Hello,

We sell a recording display for motorcycles and need a small waterproof video camera on a tilting bracket, to serve as its front or rear eye. Riders fit it themselves, at about 50,000 sets a year.

Most will stick it to a painted panel, which may be 0.3 mm out of flat under the foot. Some will want to use two M2.5 screws. The foot must fit a patch of 40 x 30 mm, and nothing may stand more than 55 mm off the panel at any aim. The camera body should be at most 30 mm across and 45 mm long, including the cable's bend protection. Without cable, the set should stay under 60 g.

Panels lie at every angle, some upside down. The rider must be able to aim at least 40 degrees up and down from parallel to the panel, and to level the picture through a full turn. He has one small hand tool and one free hand. Once set, the aim must hold against 5 N on the front rim from any side. We need a field of at least 100 degrees across the diagonal.

It lives outdoors: IP67, -10 to +60 C, sun, rain and vibration. A 20 N tug on the cable must not pull it out or reach the connections inside.

The display supplies 12 V and can spare 1 W. The camera must survive a 24 V jump start. The display has a four-pin M8 A-coded socket (IEC 61076-2-104) and takes analogue high-definition video into 75 ohm. The cable is 3 m long.

Our works cost aim is 22 euros, complete with cable. We assemble in-house and have turning and milling. Around us are moulders, die casters, sheet-metal, rubber and die-cutting firms, platers, anodisers and electronics assemblers, and we buy catalogue parts freely.

Regards,
Purchasing, rider displays

# The design

**What the rider does to it**

The rider needs two movements, tilt and a full turn of roll, and both must lock with one tool and one hand. The lock then has to beat 5 N on the front rim. A body about 35 mm long, carried above a pivot, puts that rim some 37 mm from the pivot, so the tilt must resist 5 x 37 = 0.19 N m.

A ball joint under the body is the obvious candidate. It locks with one screw, but it rolls only until its neck meets the socket, so it can't level a picture on an upside-down panel. A yoke gripping the body's sides tilts well but needs a second lock for roll. I choose a split ring round a cylindrical body. The body rolls in the ring, the ring's two legs swing on a cross screw in the base, and that one screw closes the ring and clamps the hinge.

**One screw, two locks**

The base has three lugs and the legs stand in the gaps between them. The legs are 3.4 mm thick and the centre lug 2.2 mm. The near leg has 0.1 mm of play and the far leg 0.7 mm, so 0.75 mm of slack frees everything. The disc springs under the screw's head open by 0.6 mm first, and three turns of the M3 screw (1.5 mm) cover both.

The usual place for the nut is the outside of the far lug. Tightening would then bend that 3.9 mm lug inward by 0.7 mm over its 6.1 mm height. The root strain would be 1.5 x 3.9 x 0.7 / 6.1² = 11%, and glass-filled nylon breaks at about 3%. So the hexagon runs right through the far lug. The nut slides in it, can't turn, and pushes on the leg itself. Only the thin centre lug has to spring, by the last 0.1 mm: 1.5 x 2.3 x 0.1 / 6.1² = 0.9%.

Tilt is held by three plastic faces at a mean radius of 3.0 mm and by the nut at 2.2 mm. With friction of 0.2 and only 200 N left on each face, that gives 0.2 x 200 x (3 x 3.0 + 2.2) = 448 N mm, more than twice the need.

Those 200 N have to outlast a hot summer and a frost. Between the screw's seat and its nut lie 12.4 mm of plastic. I allow 1% for creep and 0.56% for cooling by 70 K, together 0.2 mm. A bare screw and the plastic give by only some 0.05 mm at full load, so next to nothing would be left and the aim would slip. I therefore put three stainless disc springs, 8 x 3.2 x 0.5 mm, under the head with their cones opposed. By my sums they lie flat at about 430 N and have 0.6 mm of travel, so after losing 0.2 mm they still push with 430 x 0.4 / 0.6 = 287 N. Bending the centre lug and shutting the ring take some 90 N of that, which leaves the 200 N. A counterbore for these springs would leave walls of 0.2 mm in the 8.8 mm lug, so they sit on a flat step instead.

For roll, plastic clamped straight on metal would depend on hundredths: with the legs shut, a bore that is slightly large grips nothing. I put two 1 mm O-rings between them. The ring's bore is 27.1 mm on a 27 mm body, and the cords are squeezed by about 23%. I estimate 85 N of axial grip when dry and at least 27 N when wet. The grooves go in the body, where turning makes them easily; in a moulded bore they would be undercuts.

**Body and heat**

The diameter adds up from inside. The board is 22.8 mm and its bore 23.25 mm. Adding 1.175 mm of wall and 0.7 mm of groove on each side gives 27 mm.

I allow 0.7 W for the electronics. A plastic shell would hold that heat in: through a 1.2 mm wall at 0.25 W/m K, over the 67 mm² I can spare for contact, it costs about 50 K. A zinc casting conducts, but the shell's 6.8 cm³ would weigh 45 g instead of 18 g in aluminium, and the set would pass 60 g. Die-cast aluminium risks pores behind the seals, and its seats would still need turning. So I turn the shell and rear cap from 6061 bar and anodise them black. All the shell's bores open from the rear, so they and the outer grooves are cut in one chucking.

A soft silicone pad, 2.5 mm squeezed to 2.0 mm, carries heat from the board to a shoulder in the shell. At 3 W/m K it costs about 7 K.

**Keeping the view clear and the water out**

I buy a complete M12 x 0.5 board lens with a 120 degree field, since an optic of our own would break the cost aim. Its rim stands 0.1 mm ahead of the nose and its domed glass 1 mm ahead, so no metal cuts the view. It screws into a moulded PBT holder, where 10 degrees of turn shifts focus by 14 microns, and is then glued. An O-ring on the 13 mm lens head seals in a 14.6 mm bore.

At the rear, a screwed cap would twist the cable's cores. Mine is pressed straight in, 23.29 mm into 23.25 mm, with an O-ring between its flange and the press seat. One metre of water pushes on it with only 0.01 MPa x 475 mm² = 5 N.

The cable has a TPU strain relief moulded on its jacket. Its 6.4 mm neck is squeezed in a 6 mm hole, and epoxy poured from inside sets in a groove round it. A pull therefore ends at the cap and not at the board's socket. A dot on the cap marks the top of the picture.

**The bracket's two plastics**

At 50,000 a year, even a 25,000 euro mould adds only 0.50 euro to each piece in the first year, so the base and ring are moulded instead of milled. The ring is PBT-GF30: nylon can swell by some 0.4% when wet, or 0.1 mm on this bore, which is more than its ±0.08 mm tolerance. The base has no such fit, so it gets the tougher PA6-GF30.

The lens axis sits 20.5 mm above the pivot. That leaves 1.0 mm between the band and the lugs, and lets the body swing well past 40 degrees. The base is 36 x 27 mm, with acrylic foam tape under all of it and two slots for the rider's screws. The tape's worst load is the 20 N tug, since the cable leaves the camera up to 37 mm above the panel: 20 x 37 = 740 N mm, and 740 / (36 x 27² / 6) = 0.17 MPa at the edge. I expect such tape to bear that for a moment, but it is to be tested.

**Order of assembly**

1. Populate the board, peg and glue the holder over the sensor, lay on the thermal pad, then fit, focus and glue the lens.
2. Fit the lens O-ring, slide this module into the shell from behind and fix it with two M1.6 screws.
3. Fit the cap's O-ring, push in the strain relief and pour the epoxy. Plug in the cores and press the cap home in dry air.
4. Roll the two grip O-rings over the nose.
5. Slide the three disc springs onto the screw, cones opposed, with the last one's rim towards the lug. Stick the tape to the base, drop in the ring's legs, then add nut and screw.
6. Push the body through the ring nose first and tighten.

**Check against the brief**

- Foot: 36 x 27 mm, met. Height: 47.5 mm at the drawn aim and 48.5 mm at the worst one, met.
- Body: 27 mm across and 39.8 mm long with the strain relief, met.
- Mass: about 45 g estimated, including 4 g of plug; to be weighed.
- Tilt: 48 degrees down, where the shell meets a slot rim. Upward the base allows 70, but on a wide panel the cable's bend ends it at an estimated 60. Met.
- Roll: a full turn, limited only by the cable, with one hex key. Met, but stiff, at an estimated 0.5 N m.
- 5 N on the rim: 0.45 against 0.19 N m, met by calculation with the 200 N that the disc springs keep on each face once the plastic has crept and shrunk. In roll it is 5 x 7.9 = 40 N mm against an estimated 27 x 13.5 = 365 N mm when wet. The creep is my allowance, so the hold is to be tested after heat and frost. The body can rock in its rubber by just over a degree and spring back.
- Field: the lens is rated for 120 degrees, but the picture's field also depends on the sensor's size; to be tested once the sensor is chosen.
- 20 N tug: about 1.2 MPa in the epoxy key, and 20 / (π x 3.2 x 8.4) = 0.24 MPa in the moulded bond to the jacket. Both are low, but the bond is unproven; to be tested. So is the ring's wet grip on the body, an estimated 27 N.
- IP67: to be tested. Nominal squeeze on the seals is about 20%, but cord scatter could leave the lens seal with only 5%. That is too little to rely on: its bore and cord need closer tolerances, or the gland a thicker cord, before release.
- -10 to +60 C, sun and vibration: to be tested. I estimate 89 C at the sensor in still air at 60 C, and sun adds to it, so the sensor must be chosen for more than that, or the power cut.
- Power: 0.7 W against 1 W, from assumed chip currents; to be tested. Jump start and video: to be tested. The chips aren't chosen, and the board must be laid out again to their data sheets.
- Plug and 3 m cable: bought to the named standard, met.
- Uneven panel: the tape is there to take up 0.3 mm; to be tested.
- M2.5 screws: met by slots 2.8 mm wide, with 6.2 mm for the heads inside their rims, and with the body out of the ring. The tape has no holes, so the rider pierces it or leaves it off.
- Cost: not costed, so the 22 euros aren't shown; parts, cable and assembly must be priced before release. Moulded brackets, a stock lens and catalogue seals and fasteners serve it.

Some weak spots stay open. The screw clamps plastic at up to 53 MPa under its nut (some 830 N at 0.5 N m, over 15.7 mm²), so the PBT there will creep in a hot summer, and the disc springs have to follow it. That creep must be worked out at 60 C, and a tightening torque set to suit. No shoulder locates the ring along the body, so the rider must keep it over the O-rings; the body still needs a shoulder or a mark for this. The pressed cap isn't meant to be opened. The two M1.6 holes lie 12.7 mm down the shell and need long-series tools.

design.py (build123d, millimetres) builds the pieces and their assembly, and ends with product, the parts list, where each made piece names the folder of its shop programs. Its other words: bodies: what moves as one, the first standing still; joins: how the copies of a body hold; joints: a tree, each at 0 in the pose drawn; after: joints that move first; holds_by: the pair that keeps a setting, or hand, or load; stops: copies that meet at the end of a range; cables: drawn only; order: each copy with the way it comes from, and how far; show: about six seconds of the product at work; stands: false if it is held, hung or bolted down; mounted: what a wall, door or bench holds; comes_out: pulls right out; in_place: wound, tied or threaded where it sits; yearly: how many are made in a year; spec: the ratings, loads, sizes and flows of such a product; turn: leaves its place by turning; tolerances: datums, sizes and fits that matter, by piece.

FILE: design.py
"""Waterproof mini bullet camera in a split ring, on a tilting bracket with an adhesive base."""
from math import cos, radians, sin, tan

from build123d import *


# Base: z runs up from its underside, the pivot lies along y
BASE_L, BASE_W, BASE_T, BASE_R, BASE_EDGE = 36, 27, 3, 2.2, 0.3
PAD_T = 1
DRAFT, FACE_DRAFT = 1, 0.5  # degrees: outer walls, friction faces
PLINTH_HALF, PLINTH_H, PLINTH_CORNER = 5.4, 4.2, 2.6
PIVOT_Z, PIVOT_HOLE = 10.3, 3.2
LUG_R, LUG_TAPER, LUG_OUT, LUG_FILLET = 4.4, 3, 9.1, 0.5
NEAR_LUG, CENTRE_LUG, FAR_LUG = 4.6, 1.1, 5.2  # their faces: the near leg is a slip fit, the far one has 0.7 to open
PIVOT_L, SPRING_SEAT, SEAT_W = 20, 8, 9.6  # a flat step right across the near lug
SPRING_D, SPRING_BORE, SPRINGS_T = 8, 3.2, 1.5  # three disc springs of 0.5, pressed flat
NUT_POCKET = 5.6  # an ISO 10511 M3 nut, 5.5 across flats, slides through the far lug and bears on the far leg
CORE_L, CORE_W, CORE_H, CORE_Y = 6, 1.6, 3.4, 7  # pockets under the thick lugs
SLOT_X, SLOT_Y, SLOT_RUN = 12.3, 5.6, 4.6
SLOT_W, RIM_IN, RIM_OUT, RIM_H = 2.8, 6.2, 9.4, 1.3  # slots for the user's M2.5 screws
PATCH_X, PATCH_Y, PATCH_A, PATCH_B = 12.6, 7, 3.3, 4.5
HATCH_PITCH, HATCH_W, HATCH_DEPTH = 0.6, 0.3, 0.15

# Ring and camera: z is the lens axis, from the middle of the ring; y is up
TILT, AXIS_H = 10, 20.5  # the aim, and the lens axis above the pivot
TILT_DOWN, TILT_UP = -58.5, 60  # from that aim, until the camera meets the base
BODY_D, RING_D, RING_W = 27, 31.5, 8.2
RING_CHAMFER, RING_EDGE = 1, 0.3
RING_BORE, RING_LEAD = 27.1, 0.5  # with the legs shut on the centre lug
LEG_IN, LEG_OUT, LEG_FILLET = CENTRE_LUG, 4.5, 1
PANEL_REAR, PANEL_FRONT, PANEL_DEPTH, PANEL_SLOPE = -3.4, 2.7, 0.45, 0.15
TOP_PANEL_Y, SIDE_PANEL_Y, PANEL_CORNER, RIB_W = 9.1, (7.4, -13), (1.5, 1.8), 0.6
NOTCH_ANGLES, NOTCH_L, NOTCH_H, NOTCH_DEPTH = (60, 120, 240, 300), 2.6, 0.6, 0.5
LEG_HOLE_X, LEG_HOLE_D, LEG_SINK_D = 2.6, 1.5, 2.1
UPPER_HOLE_Y, UPPER_HOLE_DEPTH, LOWER_HOLE_DEPTH = -17.1, 2.5, 1.2

# Shell
SEAM_Z, CURVE_Z, NOSE_Z, NOSE_D, NOSE_FILLET = -8, 7, 24, 15.8, 0.8
NOSE_BORE, EDGE = 13.2, 0.2
CORD, GROOVE_W = 1, 1.5  # all O-rings, squeezed by 20 to 23%
GRIP_D, GRIP_Z = 25.6, (-2.2, 2.2)  # grooves for the two O-rings that the ring closes on
GLAND_D, GLAND_FRONT, GLAND_REAR = 14.6, 22.5, 19
HOLDER_BORE, LEAD_IN = 15.4, 0.8
BOARD_BORE, SEAL_BORE, SEAL_L, MOUTH_D, MOUTH_L = 23.25, 24.6, 3.4, 25.4, 1.1
SCREW_D, SCREW_L, SCREW_X, SCREW_HOLE = 1.6, 6, 9.4, 2  # the holes let the lens O-ring centre the module
TAP_DRILL, TAP_DEPTH, DRILL_DEPTH = 1.25, 3.6, 4.2

# Rear cap, pressed straight in so that the cores aren't twisted: z runs forward from the seam
CAP_D, CAP_T, CAP_FACE_D, CAP_LAND = 26.6, 1.8, 22.6, 0.3
SPIGOT_D, SPIGOT_L, CAP_BORE, CAP_FLOOR = 24.5, 7.8, 20.5, 1.2
GROOVE_D, GROOVE_Z = 23, 1.1
PRESS_D, PRESS_Z, PRESS_LEAD = BOARD_BORE + 0.04, SEAL_L - 0.1, 0.7
CABLE_HOLE, HOLE_CHAMFER, WELL_D, WELL_Z = 6, 0.3, 11, -0.3
MARK_D, MARK_Y, MARK_DEPTH = 2, 8, 0.8  # a dot that marks the sensor's top

# Strain relief and cable
CABLE_D, NECK_D, COLLAR_D, COLLAR_T = 3.2, 6.4, 8.5, 1
TAIL_ROOT, TAIL_D, TAIL_L = 5.8, 4.2, 5
KEY_D, KEY_W, KEY_HEAD = 5, 0.8, 1.1  # the groove that the sealant sets in, and the head beyond it
SEALANT_DOME, LOOP_R = 1.2, 7.5
PLUG_D, PLUG_L, PLUG_AT = 9, 32, (-2, 24)

# Lens, an M12 x 0.5 board lens
LENS_D, LENS_Z, GLASS_D, GLASS_SAG, GLASS_SEAT = 13, 24.1, 10.2, 0.9, 23.3
PUPIL_D, PUPIL_RING_D, PUPIL_Z = 4, 5.6, 22.2
LENS_THREAD, LENS_PITCH, LENS_REAR, FILTER_D, FILTER_T = 12, 0.5, 8.3, 8, 0.3
FLANGE_D, FLANGE_Z, FLANGE_T = 14.4, 20, 1

# Board, lens holder and thermal pad
BOARD_D, BOARD_T, BOARD_Z = 22.8, 1, 1.7
HOLDER_D, HOLDER_H, EAR_W, EAR_T = 15, 11, 4, 2
PEG_D, PEG_HOLE, PEG_L, PEG_X = 1, 1.2, 0.9, 6.7
THERMAL_IN, THERMAL_OUT, THERMAL_ANGLE, THERMAL_T = 8, 11.2, 110, 2.5
SOCKET_Y, SOCKET_H = 7.1, 6.3  # a 1 mm pitch top-entry socket, with its plug in
CORES = {"red": -1.5, "black": -0.5, "grey": 0.5, "yellow": 1.5}
JACKET_Z = SEAM_Z + WELL_Z + KEY_W + KEY_HEAD
HOLDER_Z = BOARD_Z + BOARD_T
SHOULDER_Z = HOLDER_Z + EAR_T
SCREWS = [(SCREW_X, 0), (-SCREW_X, 0)]
PEGS = [(PEG_X, 0), (-PEG_X, 0)]

UP = (Align.CENTER, Align.CENTER, Align.MIN)


def lug_face(y, z, way):
    """The point at height z of a drafted lug face that lies at y beside the pivot."""
    return y + way * (z - PIVOT_Z) * tan(radians(DRAFT if abs(y) == LUG_OUT else FACE_DRAFT)), z


def make_lugs():
    top = PIVOT_Z + LUG_R + 1
    with BuildPart() as lugs:
        with BuildSketch(Plane.XZ):
            with BuildLine():
                crown = CenterArc((0, PIVOT_Z), LUG_R, LUG_TAPER, 180 - 2 * LUG_TAPER)
                foot = (crown @ 0).X + ((crown @ 0).Y - BASE_T) * tan(radians(LUG_TAPER))
                Polyline(crown @ 1, (-foot, BASE_T), (foot, BASE_T), crown @ 0)
            make_face()
        extrude(amount=LUG_OUT + 1, both=True)
        with BuildSketch(Plane.YZ):
            for near, far in ((-LUG_OUT, -NEAR_LUG), (-CENTRE_LUG, CENTRE_LUG), (FAR_LUG, LUG_OUT)):
                Polygon(lug_face(near, 0, 1), lug_face(far, 0, -1), lug_face(far, top, -1), lug_face(near, top, 1), align=None)
        extrude(amount=LUG_R + 1, both=True, mode=Mode.INTERSECT)
        fillet([e for e in lugs.edges() if e.bounding_box().size.Z > 1], BASE_EDGE)
    return lugs.part


def make_screw_room(reach=LUG_OUT + 1):
    """The disc springs' step and the nut's pocket, each with its half of the pivot hole, out to y = reach."""
    rooms = []
    for way, seat in ((-1, SPRING_SEAT), (1, LEG_OUT)):
        middle = Plane(origin=(0, 0, PIVOT_Z), x_dir=(1, 0, 0), z_dir=(0, way, 0))
        with BuildPart(middle) as room:
            Cone(PIVOT_HOLE / 2, PIVOT_HOLE / 2 + seat * tan(radians(FACE_DRAFT)), seat, align=UP)
            with BuildSketch(middle.offset(seat)):
                if way < 0:
                    Rectangle(SEAT_W, SEAT_W)
                else:
                    RegularPolygon(NUT_POCKET / 2, 6, major_radius=False)
            extrude(amount=reach - seat)
        rooms.append(room.part)
    return rooms


def roots(piece, z):
    """The edges round whatever stands on the piece's level faces at height z."""
    faces = piece.faces().filter_by(Plane.XY).filter_by_position(Axis.Z, z - 0.01, z + 0.01)
    return [edge for face in faces for wire in face.inner_wires() for edge in wire.edges()]


def make_base():
    slots = [(SLOT_X, SLOT_Y), (-SLOT_X, -SLOT_Y)]
    with BuildPart() as base:
        with BuildSketch():
            RectangleRounded(BASE_L, BASE_W, BASE_R)
        extrude(amount=BASE_T, taper=DRAFT)
        fillet(base.faces().sort_by(Axis.Z)[-1].edges(), BASE_EDGE)
        with BuildSketch() as plinth:
            Rectangle(2 * PLINTH_HALF, BASE_W)
            chamfer(plinth.vertices(), PLINTH_CORNER)
            fillet(plinth.vertices().filter_by(lambda v: abs(v.Y) < BASE_W / 2 - 1), 1)
        extrude(amount=PLINTH_H, taper=DRAFT)
        # Rimmed screw slots on one diagonal
        with BuildSketch(Plane.XY.offset(BASE_T)):
            with Locations(*slots):
                SlotCenterToCenter(SLOT_RUN, RIM_OUT, rotation=90)
        extrude(amount=RIM_H, taper=3 * DRAFT)
        fillet(base.faces().sort_by(Axis.Z)[-2:].edges() + roots(base, BASE_T), BASE_EDGE)
        for width, height, depth in ((RIM_IN, BASE_T + RIM_H, RIM_H), (SLOT_W, BASE_T, BASE_T)):
            with BuildSketch(Plane.XY.offset(height)):
                with Locations(*slots):
                    SlotCenterToCenter(SLOT_RUN, width, rotation=90)
            extrude(amount=-depth, taper=DRAFT, mode=Mode.SUBTRACT)
        # Hatched patches on the other
        for x, y in ((PATCH_X, -PATCH_Y), (-PATCH_X, PATCH_Y)):
            with BuildSketch(Plane(origin=(x, y, BASE_T))):
                with GridLocations(HATCH_PITCH, 0, round(2 * PATCH_A / HATCH_PITCH), 1):
                    Rectangle(HATCH_W, 2 * PATCH_B)
                Ellipse(PATCH_A, PATCH_B, mode=Mode.INTERSECT)
            extrude(amount=-HATCH_DEPTH, mode=Mode.SUBTRACT)
        # Hinge
        add(make_lugs())
        fillet(roots(base, PLINTH_H), LUG_FILLET)
        add(make_screw_room(), mode=Mode.SUBTRACT)
        with BuildSketch():
            with GridLocations(0, 2 * CORE_Y, 1, 2):
                SlotOverall(CORE_L, CORE_W)
        extrude(amount=CORE_H, taper=DRAFT, mode=Mode.SUBTRACT)
    return base.part


def make_adhesive_pad():
    with BuildPart() as pad:  # foam tape and its liner as one sheet
        with BuildSketch():
            RectangleRounded(BASE_L, BASE_W, BASE_R)
        extrude(amount=PAD_T)
    return pad.part


def make_panels():
    """What is sunk into the ring's band: one panel over the top, and a ribbed one on each side."""
    rim, middle = RING_D / 2, (PANEL_REAR + PANEL_FRONT) / 2
    (dy, dz), rear, front = PANEL_CORNER, PANEL_REAR - 2 * PANEL_SLOPE, PANEL_FRONT + 2 * PANEL_SLOPE
    end = lambda y, way: [(y + way * dy, rear), (y, rear + dz), (y, front - dz), (y + way * dy, front)]
    with BuildPart() as panels:
        with BuildSketch(Plane.XZ):
            Polygon((rim - PANEL_DEPTH, PANEL_REAR + PANEL_SLOPE), (rim + PANEL_DEPTH, PANEL_REAR - PANEL_SLOPE),
                    (rim + PANEL_DEPTH, PANEL_FRONT + PANEL_SLOPE), (rim - PANEL_DEPTH, PANEL_FRONT - PANEL_SLOPE), align=None)
        revolve(axis=Axis.Z)
        with BuildSketch(Plane.YZ):
            Polygon(*end(SIDE_PANEL_Y[0], -1), *end(SIDE_PANEL_Y[1], 1)[::-1], align=None)
            with Locations((0, middle)):
                Rectangle(RING_D, RIB_W, mode=Mode.SUBTRACT)
            Polygon((RING_D, rear), (RING_D, front), *end(TOP_PANEL_Y, 1)[::-1], align=None)
        extrude(amount=RING_D, both=True, mode=Mode.INTERSECT)
    return panels.part


def ring_outline(radius):
    with BuildSketch(mode=Mode.PRIVATE) as outline:
        Circle(radius)
        Rectangle(2 * LEG_OUT, AXIS_H, align=(Align.CENTER, Align.MAX))
        fillet(outline.vertices().group_by(Axis.Y)[1], LEG_FILLET)
    return outline.sketch


def make_split_ring():
    rim, half = RING_D / 2, RING_W / 2
    with BuildPart() as ring:
        extrude(ring_outline(rim), amount=half, both=True)
        with BuildSketch(Plane.XZ):  # the chamfers run out at the legs
            Polygon((rim - RING_CHAMFER, half), (rim + 2, half - RING_CHAMFER - 2), (rim + 2, half), align=None)
            Polygon((rim - RING_EDGE, -half), (rim + 2, -half), (rim + 2, RING_EDGE + 2 - half), align=None)
        revolve(axis=Axis.Z, mode=Mode.SUBTRACT)
        add(make_panels(), mode=Mode.SUBTRACT)
        extrude(ring_outline(rim - RING_CHAMFER), amount=half, both=True)
        with Locations((0, -AXIS_H, 0)):
            Cylinder(half, 2 * LEG_OUT, rotation=(0, 90, 0))
        # Bore, drafted from its middle and with a lead-in at each end; slit and pivot hole
        drafted = RING_BORE + RING_W * tan(radians(FACE_DRAFT))
        side = [(drafted, half - RING_LEAD), (drafted + RING_LEAD, half), (0, half)]
        add(turned([(RING_BORE, 0), *side, *[(d, -z) for d, z in reversed(side)]]), mode=Mode.SUBTRACT)
        Box(2 * LEG_IN, RING_D, RING_W, align=(Align.CENTER, Align.MAX, Align.CENTER), mode=Mode.SUBTRACT)
        with Locations((0, -AXIS_H, 0)):
            Cylinder(PIVOT_HOLE / 2, 2 * LEG_OUT, rotation=(0, 90, 0), mode=Mode.SUBTRACT)
        # Notches at the bore and holes in the legs
        with BuildSketch(Plane.XY.offset(half)):
            with Locations(*[Rot(Z=angle) * Pos(BODY_D / 2, 0) for angle in NOTCH_ANGLES]):
                Rectangle(2 * NOTCH_H, NOTCH_L)
        extrude(amount=-NOTCH_DEPTH, mode=Mode.SUBTRACT)
        with Locations((LEG_HOLE_X, UPPER_HOLE_Y, half), (-LEG_HOLE_X, UPPER_HOLE_Y, half)):
            CounterSinkHole(LEG_HOLE_D / 2, LEG_SINK_D / 2, UPPER_HOLE_DEPTH)
        with Locations((LEG_HOLE_X, -AXIS_H, half), (-LEG_HOLE_X, -AXIS_H, half)):
            Hole(LEG_HOLE_D / 2, LOWER_HOLE_DEPTH)
    return ring.part


def nose_radius():
    """The radius of the arc that runs from the cylinder to the nose face."""
    drop = (BODY_D - NOSE_D) / 2
    return ((NOSE_Z - CURVE_Z) ** 2 + drop ** 2) / (2 * drop)


def shell_outside():
    """The shell's outer profile in (r, z), from the seam to the nose bore."""
    with BuildLine() as line:
        side = Polyline((BODY_D / 2 - EDGE, SEAM_Z), (BODY_D / 2, SEAM_Z + EDGE), (BODY_D / 2, CURVE_Z))
        curve = RadiusArc(side @ 1, (NOSE_D / 2, NOSE_Z), -nose_radius())
        Line(curve @ 1, (NOSE_BORE / 2, NOSE_Z))
        fillet(line.vertices().group_by(Axis.Y)[-1].sort_by(Axis.X)[-1], NOSE_FILLET)
    return line.line


def shell_inside():
    """The shell's bores as (diameter, z), from the seam to the nose."""
    return [(MOUTH_D, SEAM_Z), (SEAL_BORE, SEAM_Z + MOUTH_L), (SEAL_BORE, SEAM_Z + SEAL_L), (BOARD_BORE, SEAM_Z + SEAL_L + LEAD_IN),
            (BOARD_BORE, SHOULDER_Z), (HOLDER_BORE + 2 * EDGE, SHOULDER_Z), (HOLDER_BORE, SHOULDER_Z + EDGE),
            (HOLDER_BORE, GLAND_REAR - LEAD_IN), (GLAND_D, GLAND_REAR), (GLAND_D, GLAND_FRONT),
            (NOSE_BORE, GLAND_FRONT), (NOSE_BORE, NOSE_Z)]


def groove(d, z):
    """The room of an O-ring's groove, from z forward."""
    return turned([(d, z), (RING_D, z), (RING_D, z + GROOVE_W), (d, z + GROOVE_W)])


def make_shell():
    with BuildPart() as shell:
        with BuildSketch(Plane.XZ):
            with BuildLine():
                add(shell_outside())
                Polyline((BODY_D / 2 - EDGE, SEAM_Z), *[(d / 2, z) for d, z in shell_inside()])
            make_face()
        revolve(axis=Axis.Z)
        add([groove(GRIP_D, z - GROOVE_W / 2) for z in GRIP_Z], mode=Mode.SUBTRACT)
        with Locations(*[(x, y, SHOULDER_Z) for x, y in SCREWS]):
            Cylinder(SCREW_D / 2, TAP_DEPTH, align=UP, mode=Mode.SUBTRACT)
            Cylinder(TAP_DRILL / 2, DRILL_DEPTH, align=UP, mode=Mode.SUBTRACT)
    return shell.part


def turned(points):
    """A piece revolved from its section, given as (diameter, z)."""
    with BuildPart() as piece:
        with BuildSketch(Plane.XZ):
            with BuildLine():
                Polyline(*[(d / 2, z) for d, z in points], close=True)
            make_face()
        revolve(axis=Axis.Z)
    return piece.part


def cap_spigot():
    """The cap's outside as (diameter, z), from the lead-in of its press seat back to the flange."""
    return [(PRESS_D - 2 * EDGE, SPIGOT_L), (PRESS_D, SPIGOT_L - PRESS_LEAD), (PRESS_D, PRESS_Z + PRESS_LEAD), (SPIGOT_D, PRESS_Z),
            (SPIGOT_D, 0), (CAP_D, 0)]


def make_rear_cap():
    with BuildPart() as cap:
        add(turned([*cap_spigot(), (CAP_D, -CAP_LAND), (CAP_FACE_D, -CAP_T), (0, -CAP_T), (0, SPIGOT_L)]))
        add(groove(GROOVE_D, GROOVE_Z), mode=Mode.SUBTRACT)
        for d, floor in ((CAP_BORE, CAP_FLOOR), (WELL_D, WELL_Z)):
            with Locations((0, 0, floor)):
                Cylinder(d / 2, RING_D, align=UP, mode=Mode.SUBTRACT)
        with Locations(Plane.XY.offset(-CAP_T).rotated((0, 180, 0))):
            CounterSinkHole(CABLE_HOLE / 2, CABLE_HOLE / 2 + HOLE_CHAMFER, counter_sink_angle=90)
            with Locations((0, MARK_Y)):
                Hole(MARK_D / 2, MARK_DEPTH)
    return cap.part


def make_strain_relief():
    """Pushed in by its collar, so that its neck is squeezed in the cap's hole and its groove stands in the well."""
    tip, collar, key, nose = -CAP_T - TAIL_L, -CAP_T - COLLAR_T, WELL_Z + KEY_W, JACKET_Z - SEAM_Z
    return turned([(CABLE_D, tip), (TAIL_D, tip), (TAIL_ROOT, collar), (COLLAR_D, collar), (COLLAR_D, -CAP_T), (NECK_D, -CAP_T),
                   (NECK_D, WELL_Z), (KEY_D, WELL_Z), (KEY_D, key), (NECK_D, key), (NECK_D, key + 0.3), (KEY_D + 0.5, nose), (CABLE_D, nose)])


def make_sealant():
    """It fills the well and sets hard: keyed in the groove, it takes the cable's pull, and it seals the neck and the cores."""
    with BuildPart() as bead:
        add(Pos(Z=WELL_Z) * make_dome(WELL_D, CAP_FLOOR - WELL_Z, SEALANT_DOME))
        with Locations((0, 0, WELL_Z)):
            Cylinder(CABLE_D / 2, KEY_W + KEY_HEAD, align=UP, mode=Mode.SUBTRACT)
        add(make_strain_relief(), mode=Mode.SUBTRACT)
    return bead.part


def make_lens_holder(bore=LENS_THREAD):
    """Pegged and glued over the sensor; the board screws clamp its ears to the shell's shoulder."""
    with BuildPart() as holder:
        with BuildSketch():
            Circle(HOLDER_D / 2)
        extrude(amount=HOLDER_H, taper=FACE_DRAFT)
        with BuildSketch():
            SlotCenterToCenter(2 * SCREW_X, EAR_W)
        extrude(amount=EAR_T, taper=DRAFT)
        Hole(bore / 2)  # M12 x 0.5, tapped after moulding
        with Locations(*SCREWS):
            Hole(SCREW_HOLE / 2)
        with BuildSketch():
            with Locations(*PEGS):
                Circle(PEG_D / 2)
        extrude(amount=-PEG_L, taper=3 * DRAFT)
    return holder.part


def make_camera_board():
    with BuildPart() as board:
        Cylinder(BOARD_D / 2, BOARD_T, align=UP)
        with Locations(*SCREWS):
            Hole(SCREW_HOLE / 2)
        with Locations(*PEGS):
            Hole(PEG_HOLE / 2)
    return board.part


def make_thermal_pad():
    """Squeezed to the ears' height between the board's ground copper and the shell's shoulder."""
    with BuildPart() as pad:
        with BuildSketch():
            middle = CenterArc((0, 0), (THERMAL_IN + THERMAL_OUT) / 2, 270 - THERMAL_ANGLE / 2, THERMAL_ANGLE, mode=Mode.PRIVATE)
            SlotArc(middle, THERMAL_OUT - THERMAL_IN)
        extrude(amount=THERMAL_T)
    return pad.part

def make_lens_barrel():
    head = FLANGE_Z + FLANGE_T
    return turned([(FILTER_D, LENS_REAR), (LENS_THREAD - 1, LENS_REAR), (LENS_THREAD, LENS_REAR + 0.5), (LENS_THREAD, FLANGE_Z),
                   (FLANGE_D, FLANGE_Z), (FLANGE_D, head), (LENS_D, head), (LENS_D, LENS_Z - EDGE), (LENS_D - 2 * EDGE, LENS_Z),
                   (GLASS_D, LENS_Z), (GLASS_D, GLASS_SEAT), (GLASS_D - 1, GLASS_SEAT), (PUPIL_RING_D + 1, GLASS_SEAT - 0.4),
                   (PUPIL_RING_D, GLASS_SEAT - 0.4), (PUPIL_RING_D, PUPIL_Z + 0.3), (PUPIL_D, PUPIL_Z + 0.3), (PUPIL_D, FLANGE_Z),
                   (FILTER_D - 1, LENS_REAR + FILTER_T), (FILTER_D, LENS_REAR + FILTER_T)])


def make_dome(d, edge, sag):
    with BuildPart() as dome:
        with BuildSketch(Plane.XZ):
            with BuildLine():
                side = Polyline((0, edge + sag), (0, 0), (d / 2, 0), (d / 2, edge))
                TangentArc(side @ 0, side @ 1, tangent=(1, 0))
            make_face()
        revolve(axis=Axis.Z)
    return dome.part


def make_filter():
    with BuildPart() as glass:
        Cylinder(FILTER_D / 2, FILTER_T, align=UP)
    return glass.part


def make_o_ring(bore):
    with BuildPart() as ring:
        Torus((bore + CORD) / 2, CORD / 2)
    return ring.part

def make_disc_springs():  # all three as one flat stack, as the tightened screw leaves them
    with BuildPart() as springs:
        Cylinder(SPRING_D / 2, SPRINGS_T, align=UP)
        Hole(SPRING_BORE / 2)
    return springs.part


def make_pivot_screw():  # ISO 4762 M3 x 20
    with BuildPart() as screw:
        Cylinder(5.5 / 2, 3, align=UP)
        fillet(screw.edges().sort_by(Axis.Z)[-1], 0.3)
        with BuildSketch(Plane.XY.offset(3)):
            RegularPolygon(2.5 / 2, 6, major_radius=False)
        extrude(amount=-1.7, mode=Mode.SUBTRACT)
        with Locations((0, 0, 3)):
            CounterSinkHole(2.4 / 2, 3.1 / 2, 1, counter_sink_angle=120)
        Cylinder(3 / 2, PIVOT_L, rotation=(180, 0, 0), align=UP)
    return screw.part


def make_pivot_nut():  # ISO 10511 M3
    with BuildPart() as nut:
        with BuildSketch():
            RegularPolygon(5.5 / 2, 6, major_radius=False)
        extrude(amount=2.4)
        Cylinder(5.2 / 2, 4, align=UP)
        fillet(nut.edges().sort_by(Axis.Z)[-1], 0.4)
        Hole(3 / 2)
    return nut.part


def make_board_screw():  # ISO 7045 M1.6 x 6
    with BuildPart() as screw:
        Cylinder(3.2 / 2, 1.3, align=UP)
        fillet(screw.edges().sort_by(Axis.Z)[-1], 0.6)
        with Locations((0, 0, 1.3)):
            Box(1.7, 0.4, 1.5, mode=Mode.SUBTRACT)
            Box(0.4, 1.7, 1.5, mode=Mode.SUBTRACT)
        Cylinder(SCREW_D / 2, SCREW_L, rotation=(180, 0, 0), align=UP)
    return screw.part


def make_cable_plug():  # IEC 61076-2-104 M8 A, four pins, moulded on its cable
    with BuildPart() as plug:
        add(turned([(0, 0), (CABLE_D + 1.5, 0), (PLUG_D - 1, 9), (PLUG_D - 1, PLUG_L - 12), (PLUG_D, PLUG_L - 12), (PLUG_D, PLUG_L - 6),
                    (8, PLUG_L - 6), (8, PLUG_L), (5.6, PLUG_L), (5.6, PLUG_L - 7), (0, PLUG_L - 7)]))
        with Locations(*[(side * x, y, PLUG_L - 7) for side in (1, -1) for x, y in ((1.7, 0.5), (1.075, -1.45))]):
            Cylinder(0.5, 5.5, align=UP)
    return plug.part


PIVOT = Vector(0, 0, PAD_T + PIVOT_Z)
AIM = Vector(cos(radians(TILT)), 0, sin(radians(TILT)))
CROWN = Vector(-AIM.Z, 0, AIM.X)
CAMERA = Plane(origin=PIVOT + CROWN * AXIS_H, x_dir=(0, 1, 0), z_dir=AIM)


def on_axis(z, x=0, y=0):
    return CAMERA.location * Pos(x, y, z)


def point(z, x=0, y=0):
    return list(on_axis(z, x, y).position)


if __name__ == "__main__":
    board_screw = make_board_screw()
    assembly = Compound(children=[
        Location((0, 0, PAD_T)) * make_base(),  # Base-1
        Location((0, 0, 0)) * make_adhesive_pad(),  # Adhesive pad-1
        Location(PIVOT + (0, -SPRING_SEAT - SPRINGS_T, 0), (90, 0, 0)) * make_pivot_screw(),  # Pivot screw-1
        Location(PIVOT + (0, -SPRING_SEAT, 0), (90, 0, 0)) * make_disc_springs(),  # Disc springs-1
        Location(PIVOT + (0, LEG_OUT, 0), (-90, 0, 0)) * make_pivot_nut(),  # Pivot nut-1
        on_axis(0) * make_split_ring(),  # Split ring-1
        on_axis(0) * make_shell(),  # Shell-1
        *[on_axis(z) * make_o_ring(GRIP_D) for z in GRIP_Z],  # Grip O-ring
        on_axis(SEAM_Z) * make_rear_cap(),  # Rear cap-1
        on_axis(SEAM_Z + GROOVE_Z + GROOVE_W / 2) * make_o_ring(GROOVE_D),  # Cap O-ring-1
        on_axis(SEAM_Z) * make_strain_relief(),  # Strain relief-1
        on_axis(SEAM_Z) * make_sealant(),  # Sealant-1
        on_axis(BOARD_Z) * make_camera_board(),  # Camera board-1
        on_axis(HOLDER_Z) * make_lens_holder(),  # Lens holder-1
        on_axis(HOLDER_Z) * make_thermal_pad(),  # Thermal pad-1
        *[on_axis(BOARD_Z, x, y) * Rot(180, 0, 0) * board_screw for x, y in SCREWS],  # Board screw
        on_axis(0) * make_lens_barrel(),  # Lens barrel-1
        on_axis(GLASS_SEAT) * make_dome(GLASS_D, LENS_Z - GLASS_SEAT, GLASS_SAG),  # Front glass-1
        on_axis(FLANGE_Z) * make_dome(PUPIL_D, PUPIL_Z - FLANGE_Z, 0.5),  # Inner glass-1
        on_axis(LENS_REAR) * make_filter(),  # Infrared filter-1
        on_axis(GLAND_FRONT - 0.75) * make_o_ring(LENS_D),  # Lens O-ring-1
        Location((*PLUG_AT, PLUG_D / 2), (0, -90, 0)) * make_cable_plug(),  # Cable plug-1
    ])

LENS = "M12 board lens, f 3 mm, F1.8, 120 degrees, six glass elements, infrared filter, sealed front"
LENS_PARTS = ["Lens barrel-1", "Front glass-1", "Inner glass-1", "Infrared filter-1"]
FRONT, REAR = list(AIM), list(-AIM)

product = {
    "name": "Mini bullet camera on a tilting bracket",
    "yearly": 50000,
    "pieces": {
        "Base": {"folder": "base", "material": "PA6-GF30", "finish": "black plastic"},
        "Adhesive pad": {"folder": "adhesive_pad", "material": "foam", "finish": "#8a2c2c plastic"},  # acrylic foam tape
        "Split ring": {"folder": "split_ring", "material": "PBT-GF30", "finish": "black plastic"},  # keeps its bore in the rain
        "Shell": {"folder": "shell", "material": "aluminium 6061-T6", "finish": "#1f1d1f anodised"},
        "Rear cap": {"folder": "rear_cap", "material": "aluminium 6061-T6", "finish": "#1f1d1f anodised"},
        "Strain relief": {"folder": "strain_relief", "material": "TPU", "finish": "black rubber"},
        "Camera board": {"folder": "camera_board", "material": "FR4", "finish": "black"},
        "Lens holder": {"folder": "lens_holder", "material": "PBT-GF30", "finish": "black plastic"},
        "Thermal pad": {"folder": "thermal_pad", "material": "silicone", "finish": "grey rubber"},  # ceramic-filled
        "Lens barrel": {"bought": LENS, "material": "aluminium", "finish": "#1f1d1f anodised", "grams": 4,
                        "threads": [{"male": True, "d": LENS_THREAD, "pitch": LENS_PITCH, "from": [0, 0, LENS_REAR], "to": [0, 0, FLANGE_Z]}]},
        "Front glass": {"bought": LENS, "material": "glass", "finish": "clear", "grams": 0.3},
        "Inner glass": {"bought": LENS, "material": "glass", "finish": "clear", "grams": 0.1},
        "Infrared filter": {"bought": LENS, "material": "glass", "finish": "clear", "grams": 0.04},
        "Lens O-ring": {"bought": "ORING 13x1", "material": "rubber EPDM"},
        "Cap O-ring": {"bought": "ORING 22.5x1", "material": "rubber EPDM"},
        "Grip O-ring": {"bought": "ORING 25x1", "material": "rubber EPDM"},
        "Sealant": {"bought": "epoxy potting compound", "material": "epoxy", "finish": "black plastic", "grams": 0.2},
        "Board screw": {"bought": "ISO7045 M1.6x6"},
        "Pivot screw": {"bought": "ISO4762 M3x20", "material": "stainless steel 304", "finish": "stainless steel"},
        "Disc springs": {"bought": "three disc springs 8x3.2x0.5, each 0.7 high when free, hard-rolled stainless steel",
                         "material": "stainless steel 304", "finish": "stainless steel", "grams": 0.5},
        "Pivot nut": {"bought": "ISO10511 M3", "material": "stainless steel 304", "finish": "stainless steel"},
        "Cable plug": {"bought": "moulded M8 A plug, 4 pins, IP67, on 3 m of screened camera cable", "material": "PVC", "finish": "black plastic", "grams": 4},
    },
    "bodies": {
        "base": ["Base-1", "Adhesive pad-1", "Pivot nut-1", "Cable plug-1"],  # the plug hangs on its cable
        "screw": ["Pivot screw-1", "Disc springs-1"],
        "ring": ["Split ring-1"],
        "camera": ["Shell-1", "Rear cap-1", "Cap O-ring-1", "Strain relief-1", "Camera board-1", "Lens holder-1", "Thermal pad-1",
                   "Sealant-1", "Board screw-1", "Board screw-2", "Lens O-ring-1", "Grip O-ring-1", "Grip O-ring-2", *LENS_PARTS],
    },
    "joins": [
        ["Adhesive pad-1", "Base-1", "glue"], ["Lens holder-1", "Camera board-1", "glue"], ["Lens barrel-1", "Lens holder-1", "glue"],
        ["Strain relief-1", "Rear cap-1", "press"], ["Sealant-1", "Rear cap-1", "glue"], ["Sealant-1", "Strain relief-1", "glue"],
        ["Rear cap-1", "Shell-1", "press"],
        *[[screw, "Shell-1", "glue"] for screw in ("Board screw-1", "Board screw-2")],  # thread lock
        ["Pivot nut-1", "Base-1", "rests"],  # a slip fit in its hexagon, where the screw holds it
        ["Disc springs-1", "Pivot screw-1", "rests"],  # they hang on its shank, under its head
        *[[glass, "Lens barrel-1", "glue"] for glass in LENS_PARTS[1:]]],  # the lens comes whole, its elements under a retainer
    # The nut slides in the far lug and pushes the far leg onto the centre lug, which shuts the ring on the grip O-rings and holds
    # the roll. The thin centre lug then springs 0.1, and both legs are clamped with it against the near lug, which holds the tilt.
    # Drawn shut, before that last 0.1, but with the disc springs flat: they open by 0.6 before the legs come free
    "joints": [
        {"name": "slacken", "type": "screw", "on": "base", "moves": "screw", "at": list(PIVOT), "axis": [0, -1, 0], "pitch": 0.5,
         "range": [0, 5040], "comes_out": True},
        {"name": "tilt", "type": "hinge", "on": "base", "moves": "ring", "at": list(PIVOT), "axis": [0, -1, 0], "range": [TILT_DOWN, TILT_UP],
         "after": {"slacken": 1080}, "holds_by": ["Base-1", "Split ring-1"]},
        {"name": "roll", "type": "turn-slide", "on": "ring", "moves": "camera", "at": point(0), "axis": FRONT,
         "range": {"turn": [-180, 180], "slide": [-16, 16]}, "comes_out": True,
         "after": {"slacken": 1080}, "holds_by": ["Split ring-1", "Grip O-ring-1"]},
    ],
    "stops": [{"joint": "tilt", "at": TILT_DOWN, "between": ["Shell-1", "Base-1"]},
              {"joint": "tilt", "at": TILT_UP, "between": ["Rear cap-1", "Base-1"]}],  # on a wide panel the cable meets that first
    "cables": [
        {"d": CABLE_D, "finish": "black rubber", "through": [  # 3 m drawn short
            ["camera", point(JACKET_Z), REAR], ["camera", point(SEAM_Z - CAP_T - TAIL_L), REAR],
            ["base", [-17, 14, 27], [0.5, 0.85, -0.15]], ["base", [2, PLUG_AT[1], 14], [0.4, 0, -0.9]], ["base", [*PLUG_AT, PLUG_D / 2], [-1, 0, 0]]]},
        # Its cores (12 V, ground, screen, video) reach the socket with the cap off; they fold into its hollow
        *[{"d": 0.6, "finish": f"{colour} plastic", "through": [
            ["camera", point(BOARD_Z - SOCKET_H, x, SOCKET_Y), REAR], ["camera", point(JACKET_Z + 0.6, x - 1.5, SOCKET_Y + x / 2), [0, -1, 0]],
            ["camera", point(JACKET_Z + 1.5, -x / 2 - LOOP_R), list(-CROWN)], ["camera", point(JACKET_Z + 2, 0, -x / 2 - LOOP_R), [0, 1, 0]],
            ["camera", point(JACKET_Z + 3.5, LOOP_R - 2 + x / 2, -2), list(CROWN)],
            ["camera", point(JACKET_Z, x / 2), REAR]]} for colour, x in CORES.items()]],
    "order": [
        {"group": "module", "steps": [
            {"put": ["Camera board-1"]},
            {"put": ["Lens holder-1"], "from": FRONT, "travel": 10},
            {"put": ["Thermal pad-1"], "from": FRONT, "travel": 15},
            {"put": LENS_PARTS, "from": FRONT, "travel": 15},  # screwed in, focused, then glued
            {"put": ["Lens O-ring-1"], "from": FRONT, "travel": 10}]},
        {"group": "cap", "steps": [
            {"put": ["Rear cap-1"]},
            {"put": ["Cap O-ring-1"], "from": FRONT, "travel": 10},
            {"put": ["Strain relief-1"], "from": REAR, "travel": 10},  # the cores' plug passes the hole ahead of it
            {"put": ["Sealant-1"], "in_place": "poured"}]},
        {"group": "head", "steps": [
            {"put": ["Shell-1"]},
            {"put": ["@module"], "from": REAR, "travel": 36},
            {"put": ["Board screw-1", "Board screw-2"], "from": REAR, "travel": 20},
            {"put": ["@cap"], "from": REAR, "travel": 12},  # the cores are plugged in, then it is pressed home with its dot over the socket
            {"put": ["Grip O-ring-1"], "from": FRONT, "travel": 30},
            {"put": ["Grip O-ring-2"], "from": FRONT, "travel": 30}]},
        {"group": "pivot", "steps": [
            {"put": ["Pivot screw-1"]},
            {"put": ["Disc springs-1"], "from": [0, 1, 0], "travel": 22}]},  # one by one, cones opposed
        {"put": ["Base-1"]},
        {"put": ["Adhesive pad-1"], "from": [0, 0, -1], "travel": 5},
        {"put": ["Split ring-1"], "from": [0, 0, 1], "travel": 15},
        {"put": ["Pivot nut-1"], "from": [0, 1, 0], "travel": 10},
        {"put": ["@pivot"], "from": [0, -1, 0], "travel": 28},
        {"put": ["@head"], "from": REAR, "travel": 32},  # nose first, with the screw slack
        {"put": ["Cable plug-1"], "from": [0, 0, 1], "travel": 10},  # it comes on the cable, with the strain relief
    ],
    "show": [
        {"move": {"slacken": 1080}, "seconds": 1},
        {"move": {"tilt": -35}, "seconds": 1},
        {"move": {"tilt": 35, "roll.turn": 90}, "seconds": 1.5},
        {"move": {"tilt": 0, "roll.turn": 0}, "seconds": 1.5},
        {"move": {"slacken": 0}, "seconds": 1},
    ],
    "tolerances": {"Split ring": {"features": [{"at": [0, RING_BORE / 2, 0], "size": [-0.08, 0.08]}]},
                   "Shell": {"features": [{"at": [0, BOARD_BORE / 2, SEAM_Z + SPIGOT_L - 2], "size": "JS7"}]},
                   "Rear cap": {"features": [{"at": [0, PRESS_D / 2, SPIGOT_L - 2], "size": "js7"}]}},
    "stands": False,
    "mounted": ["Adhesive pad-1"],
    "spec": {"volts": 12, "watts": 0.7, "ip": 67, "use": "vehicle, outdoor", "celsius": [-10, 60], "ambient": 60,
             "loads": [{"on": "Shell-1", "newtons": 5, "way": [0, 0, -1], "at": point(NOSE_Z - 1, 0, NOSE_D / 2)}]},
}
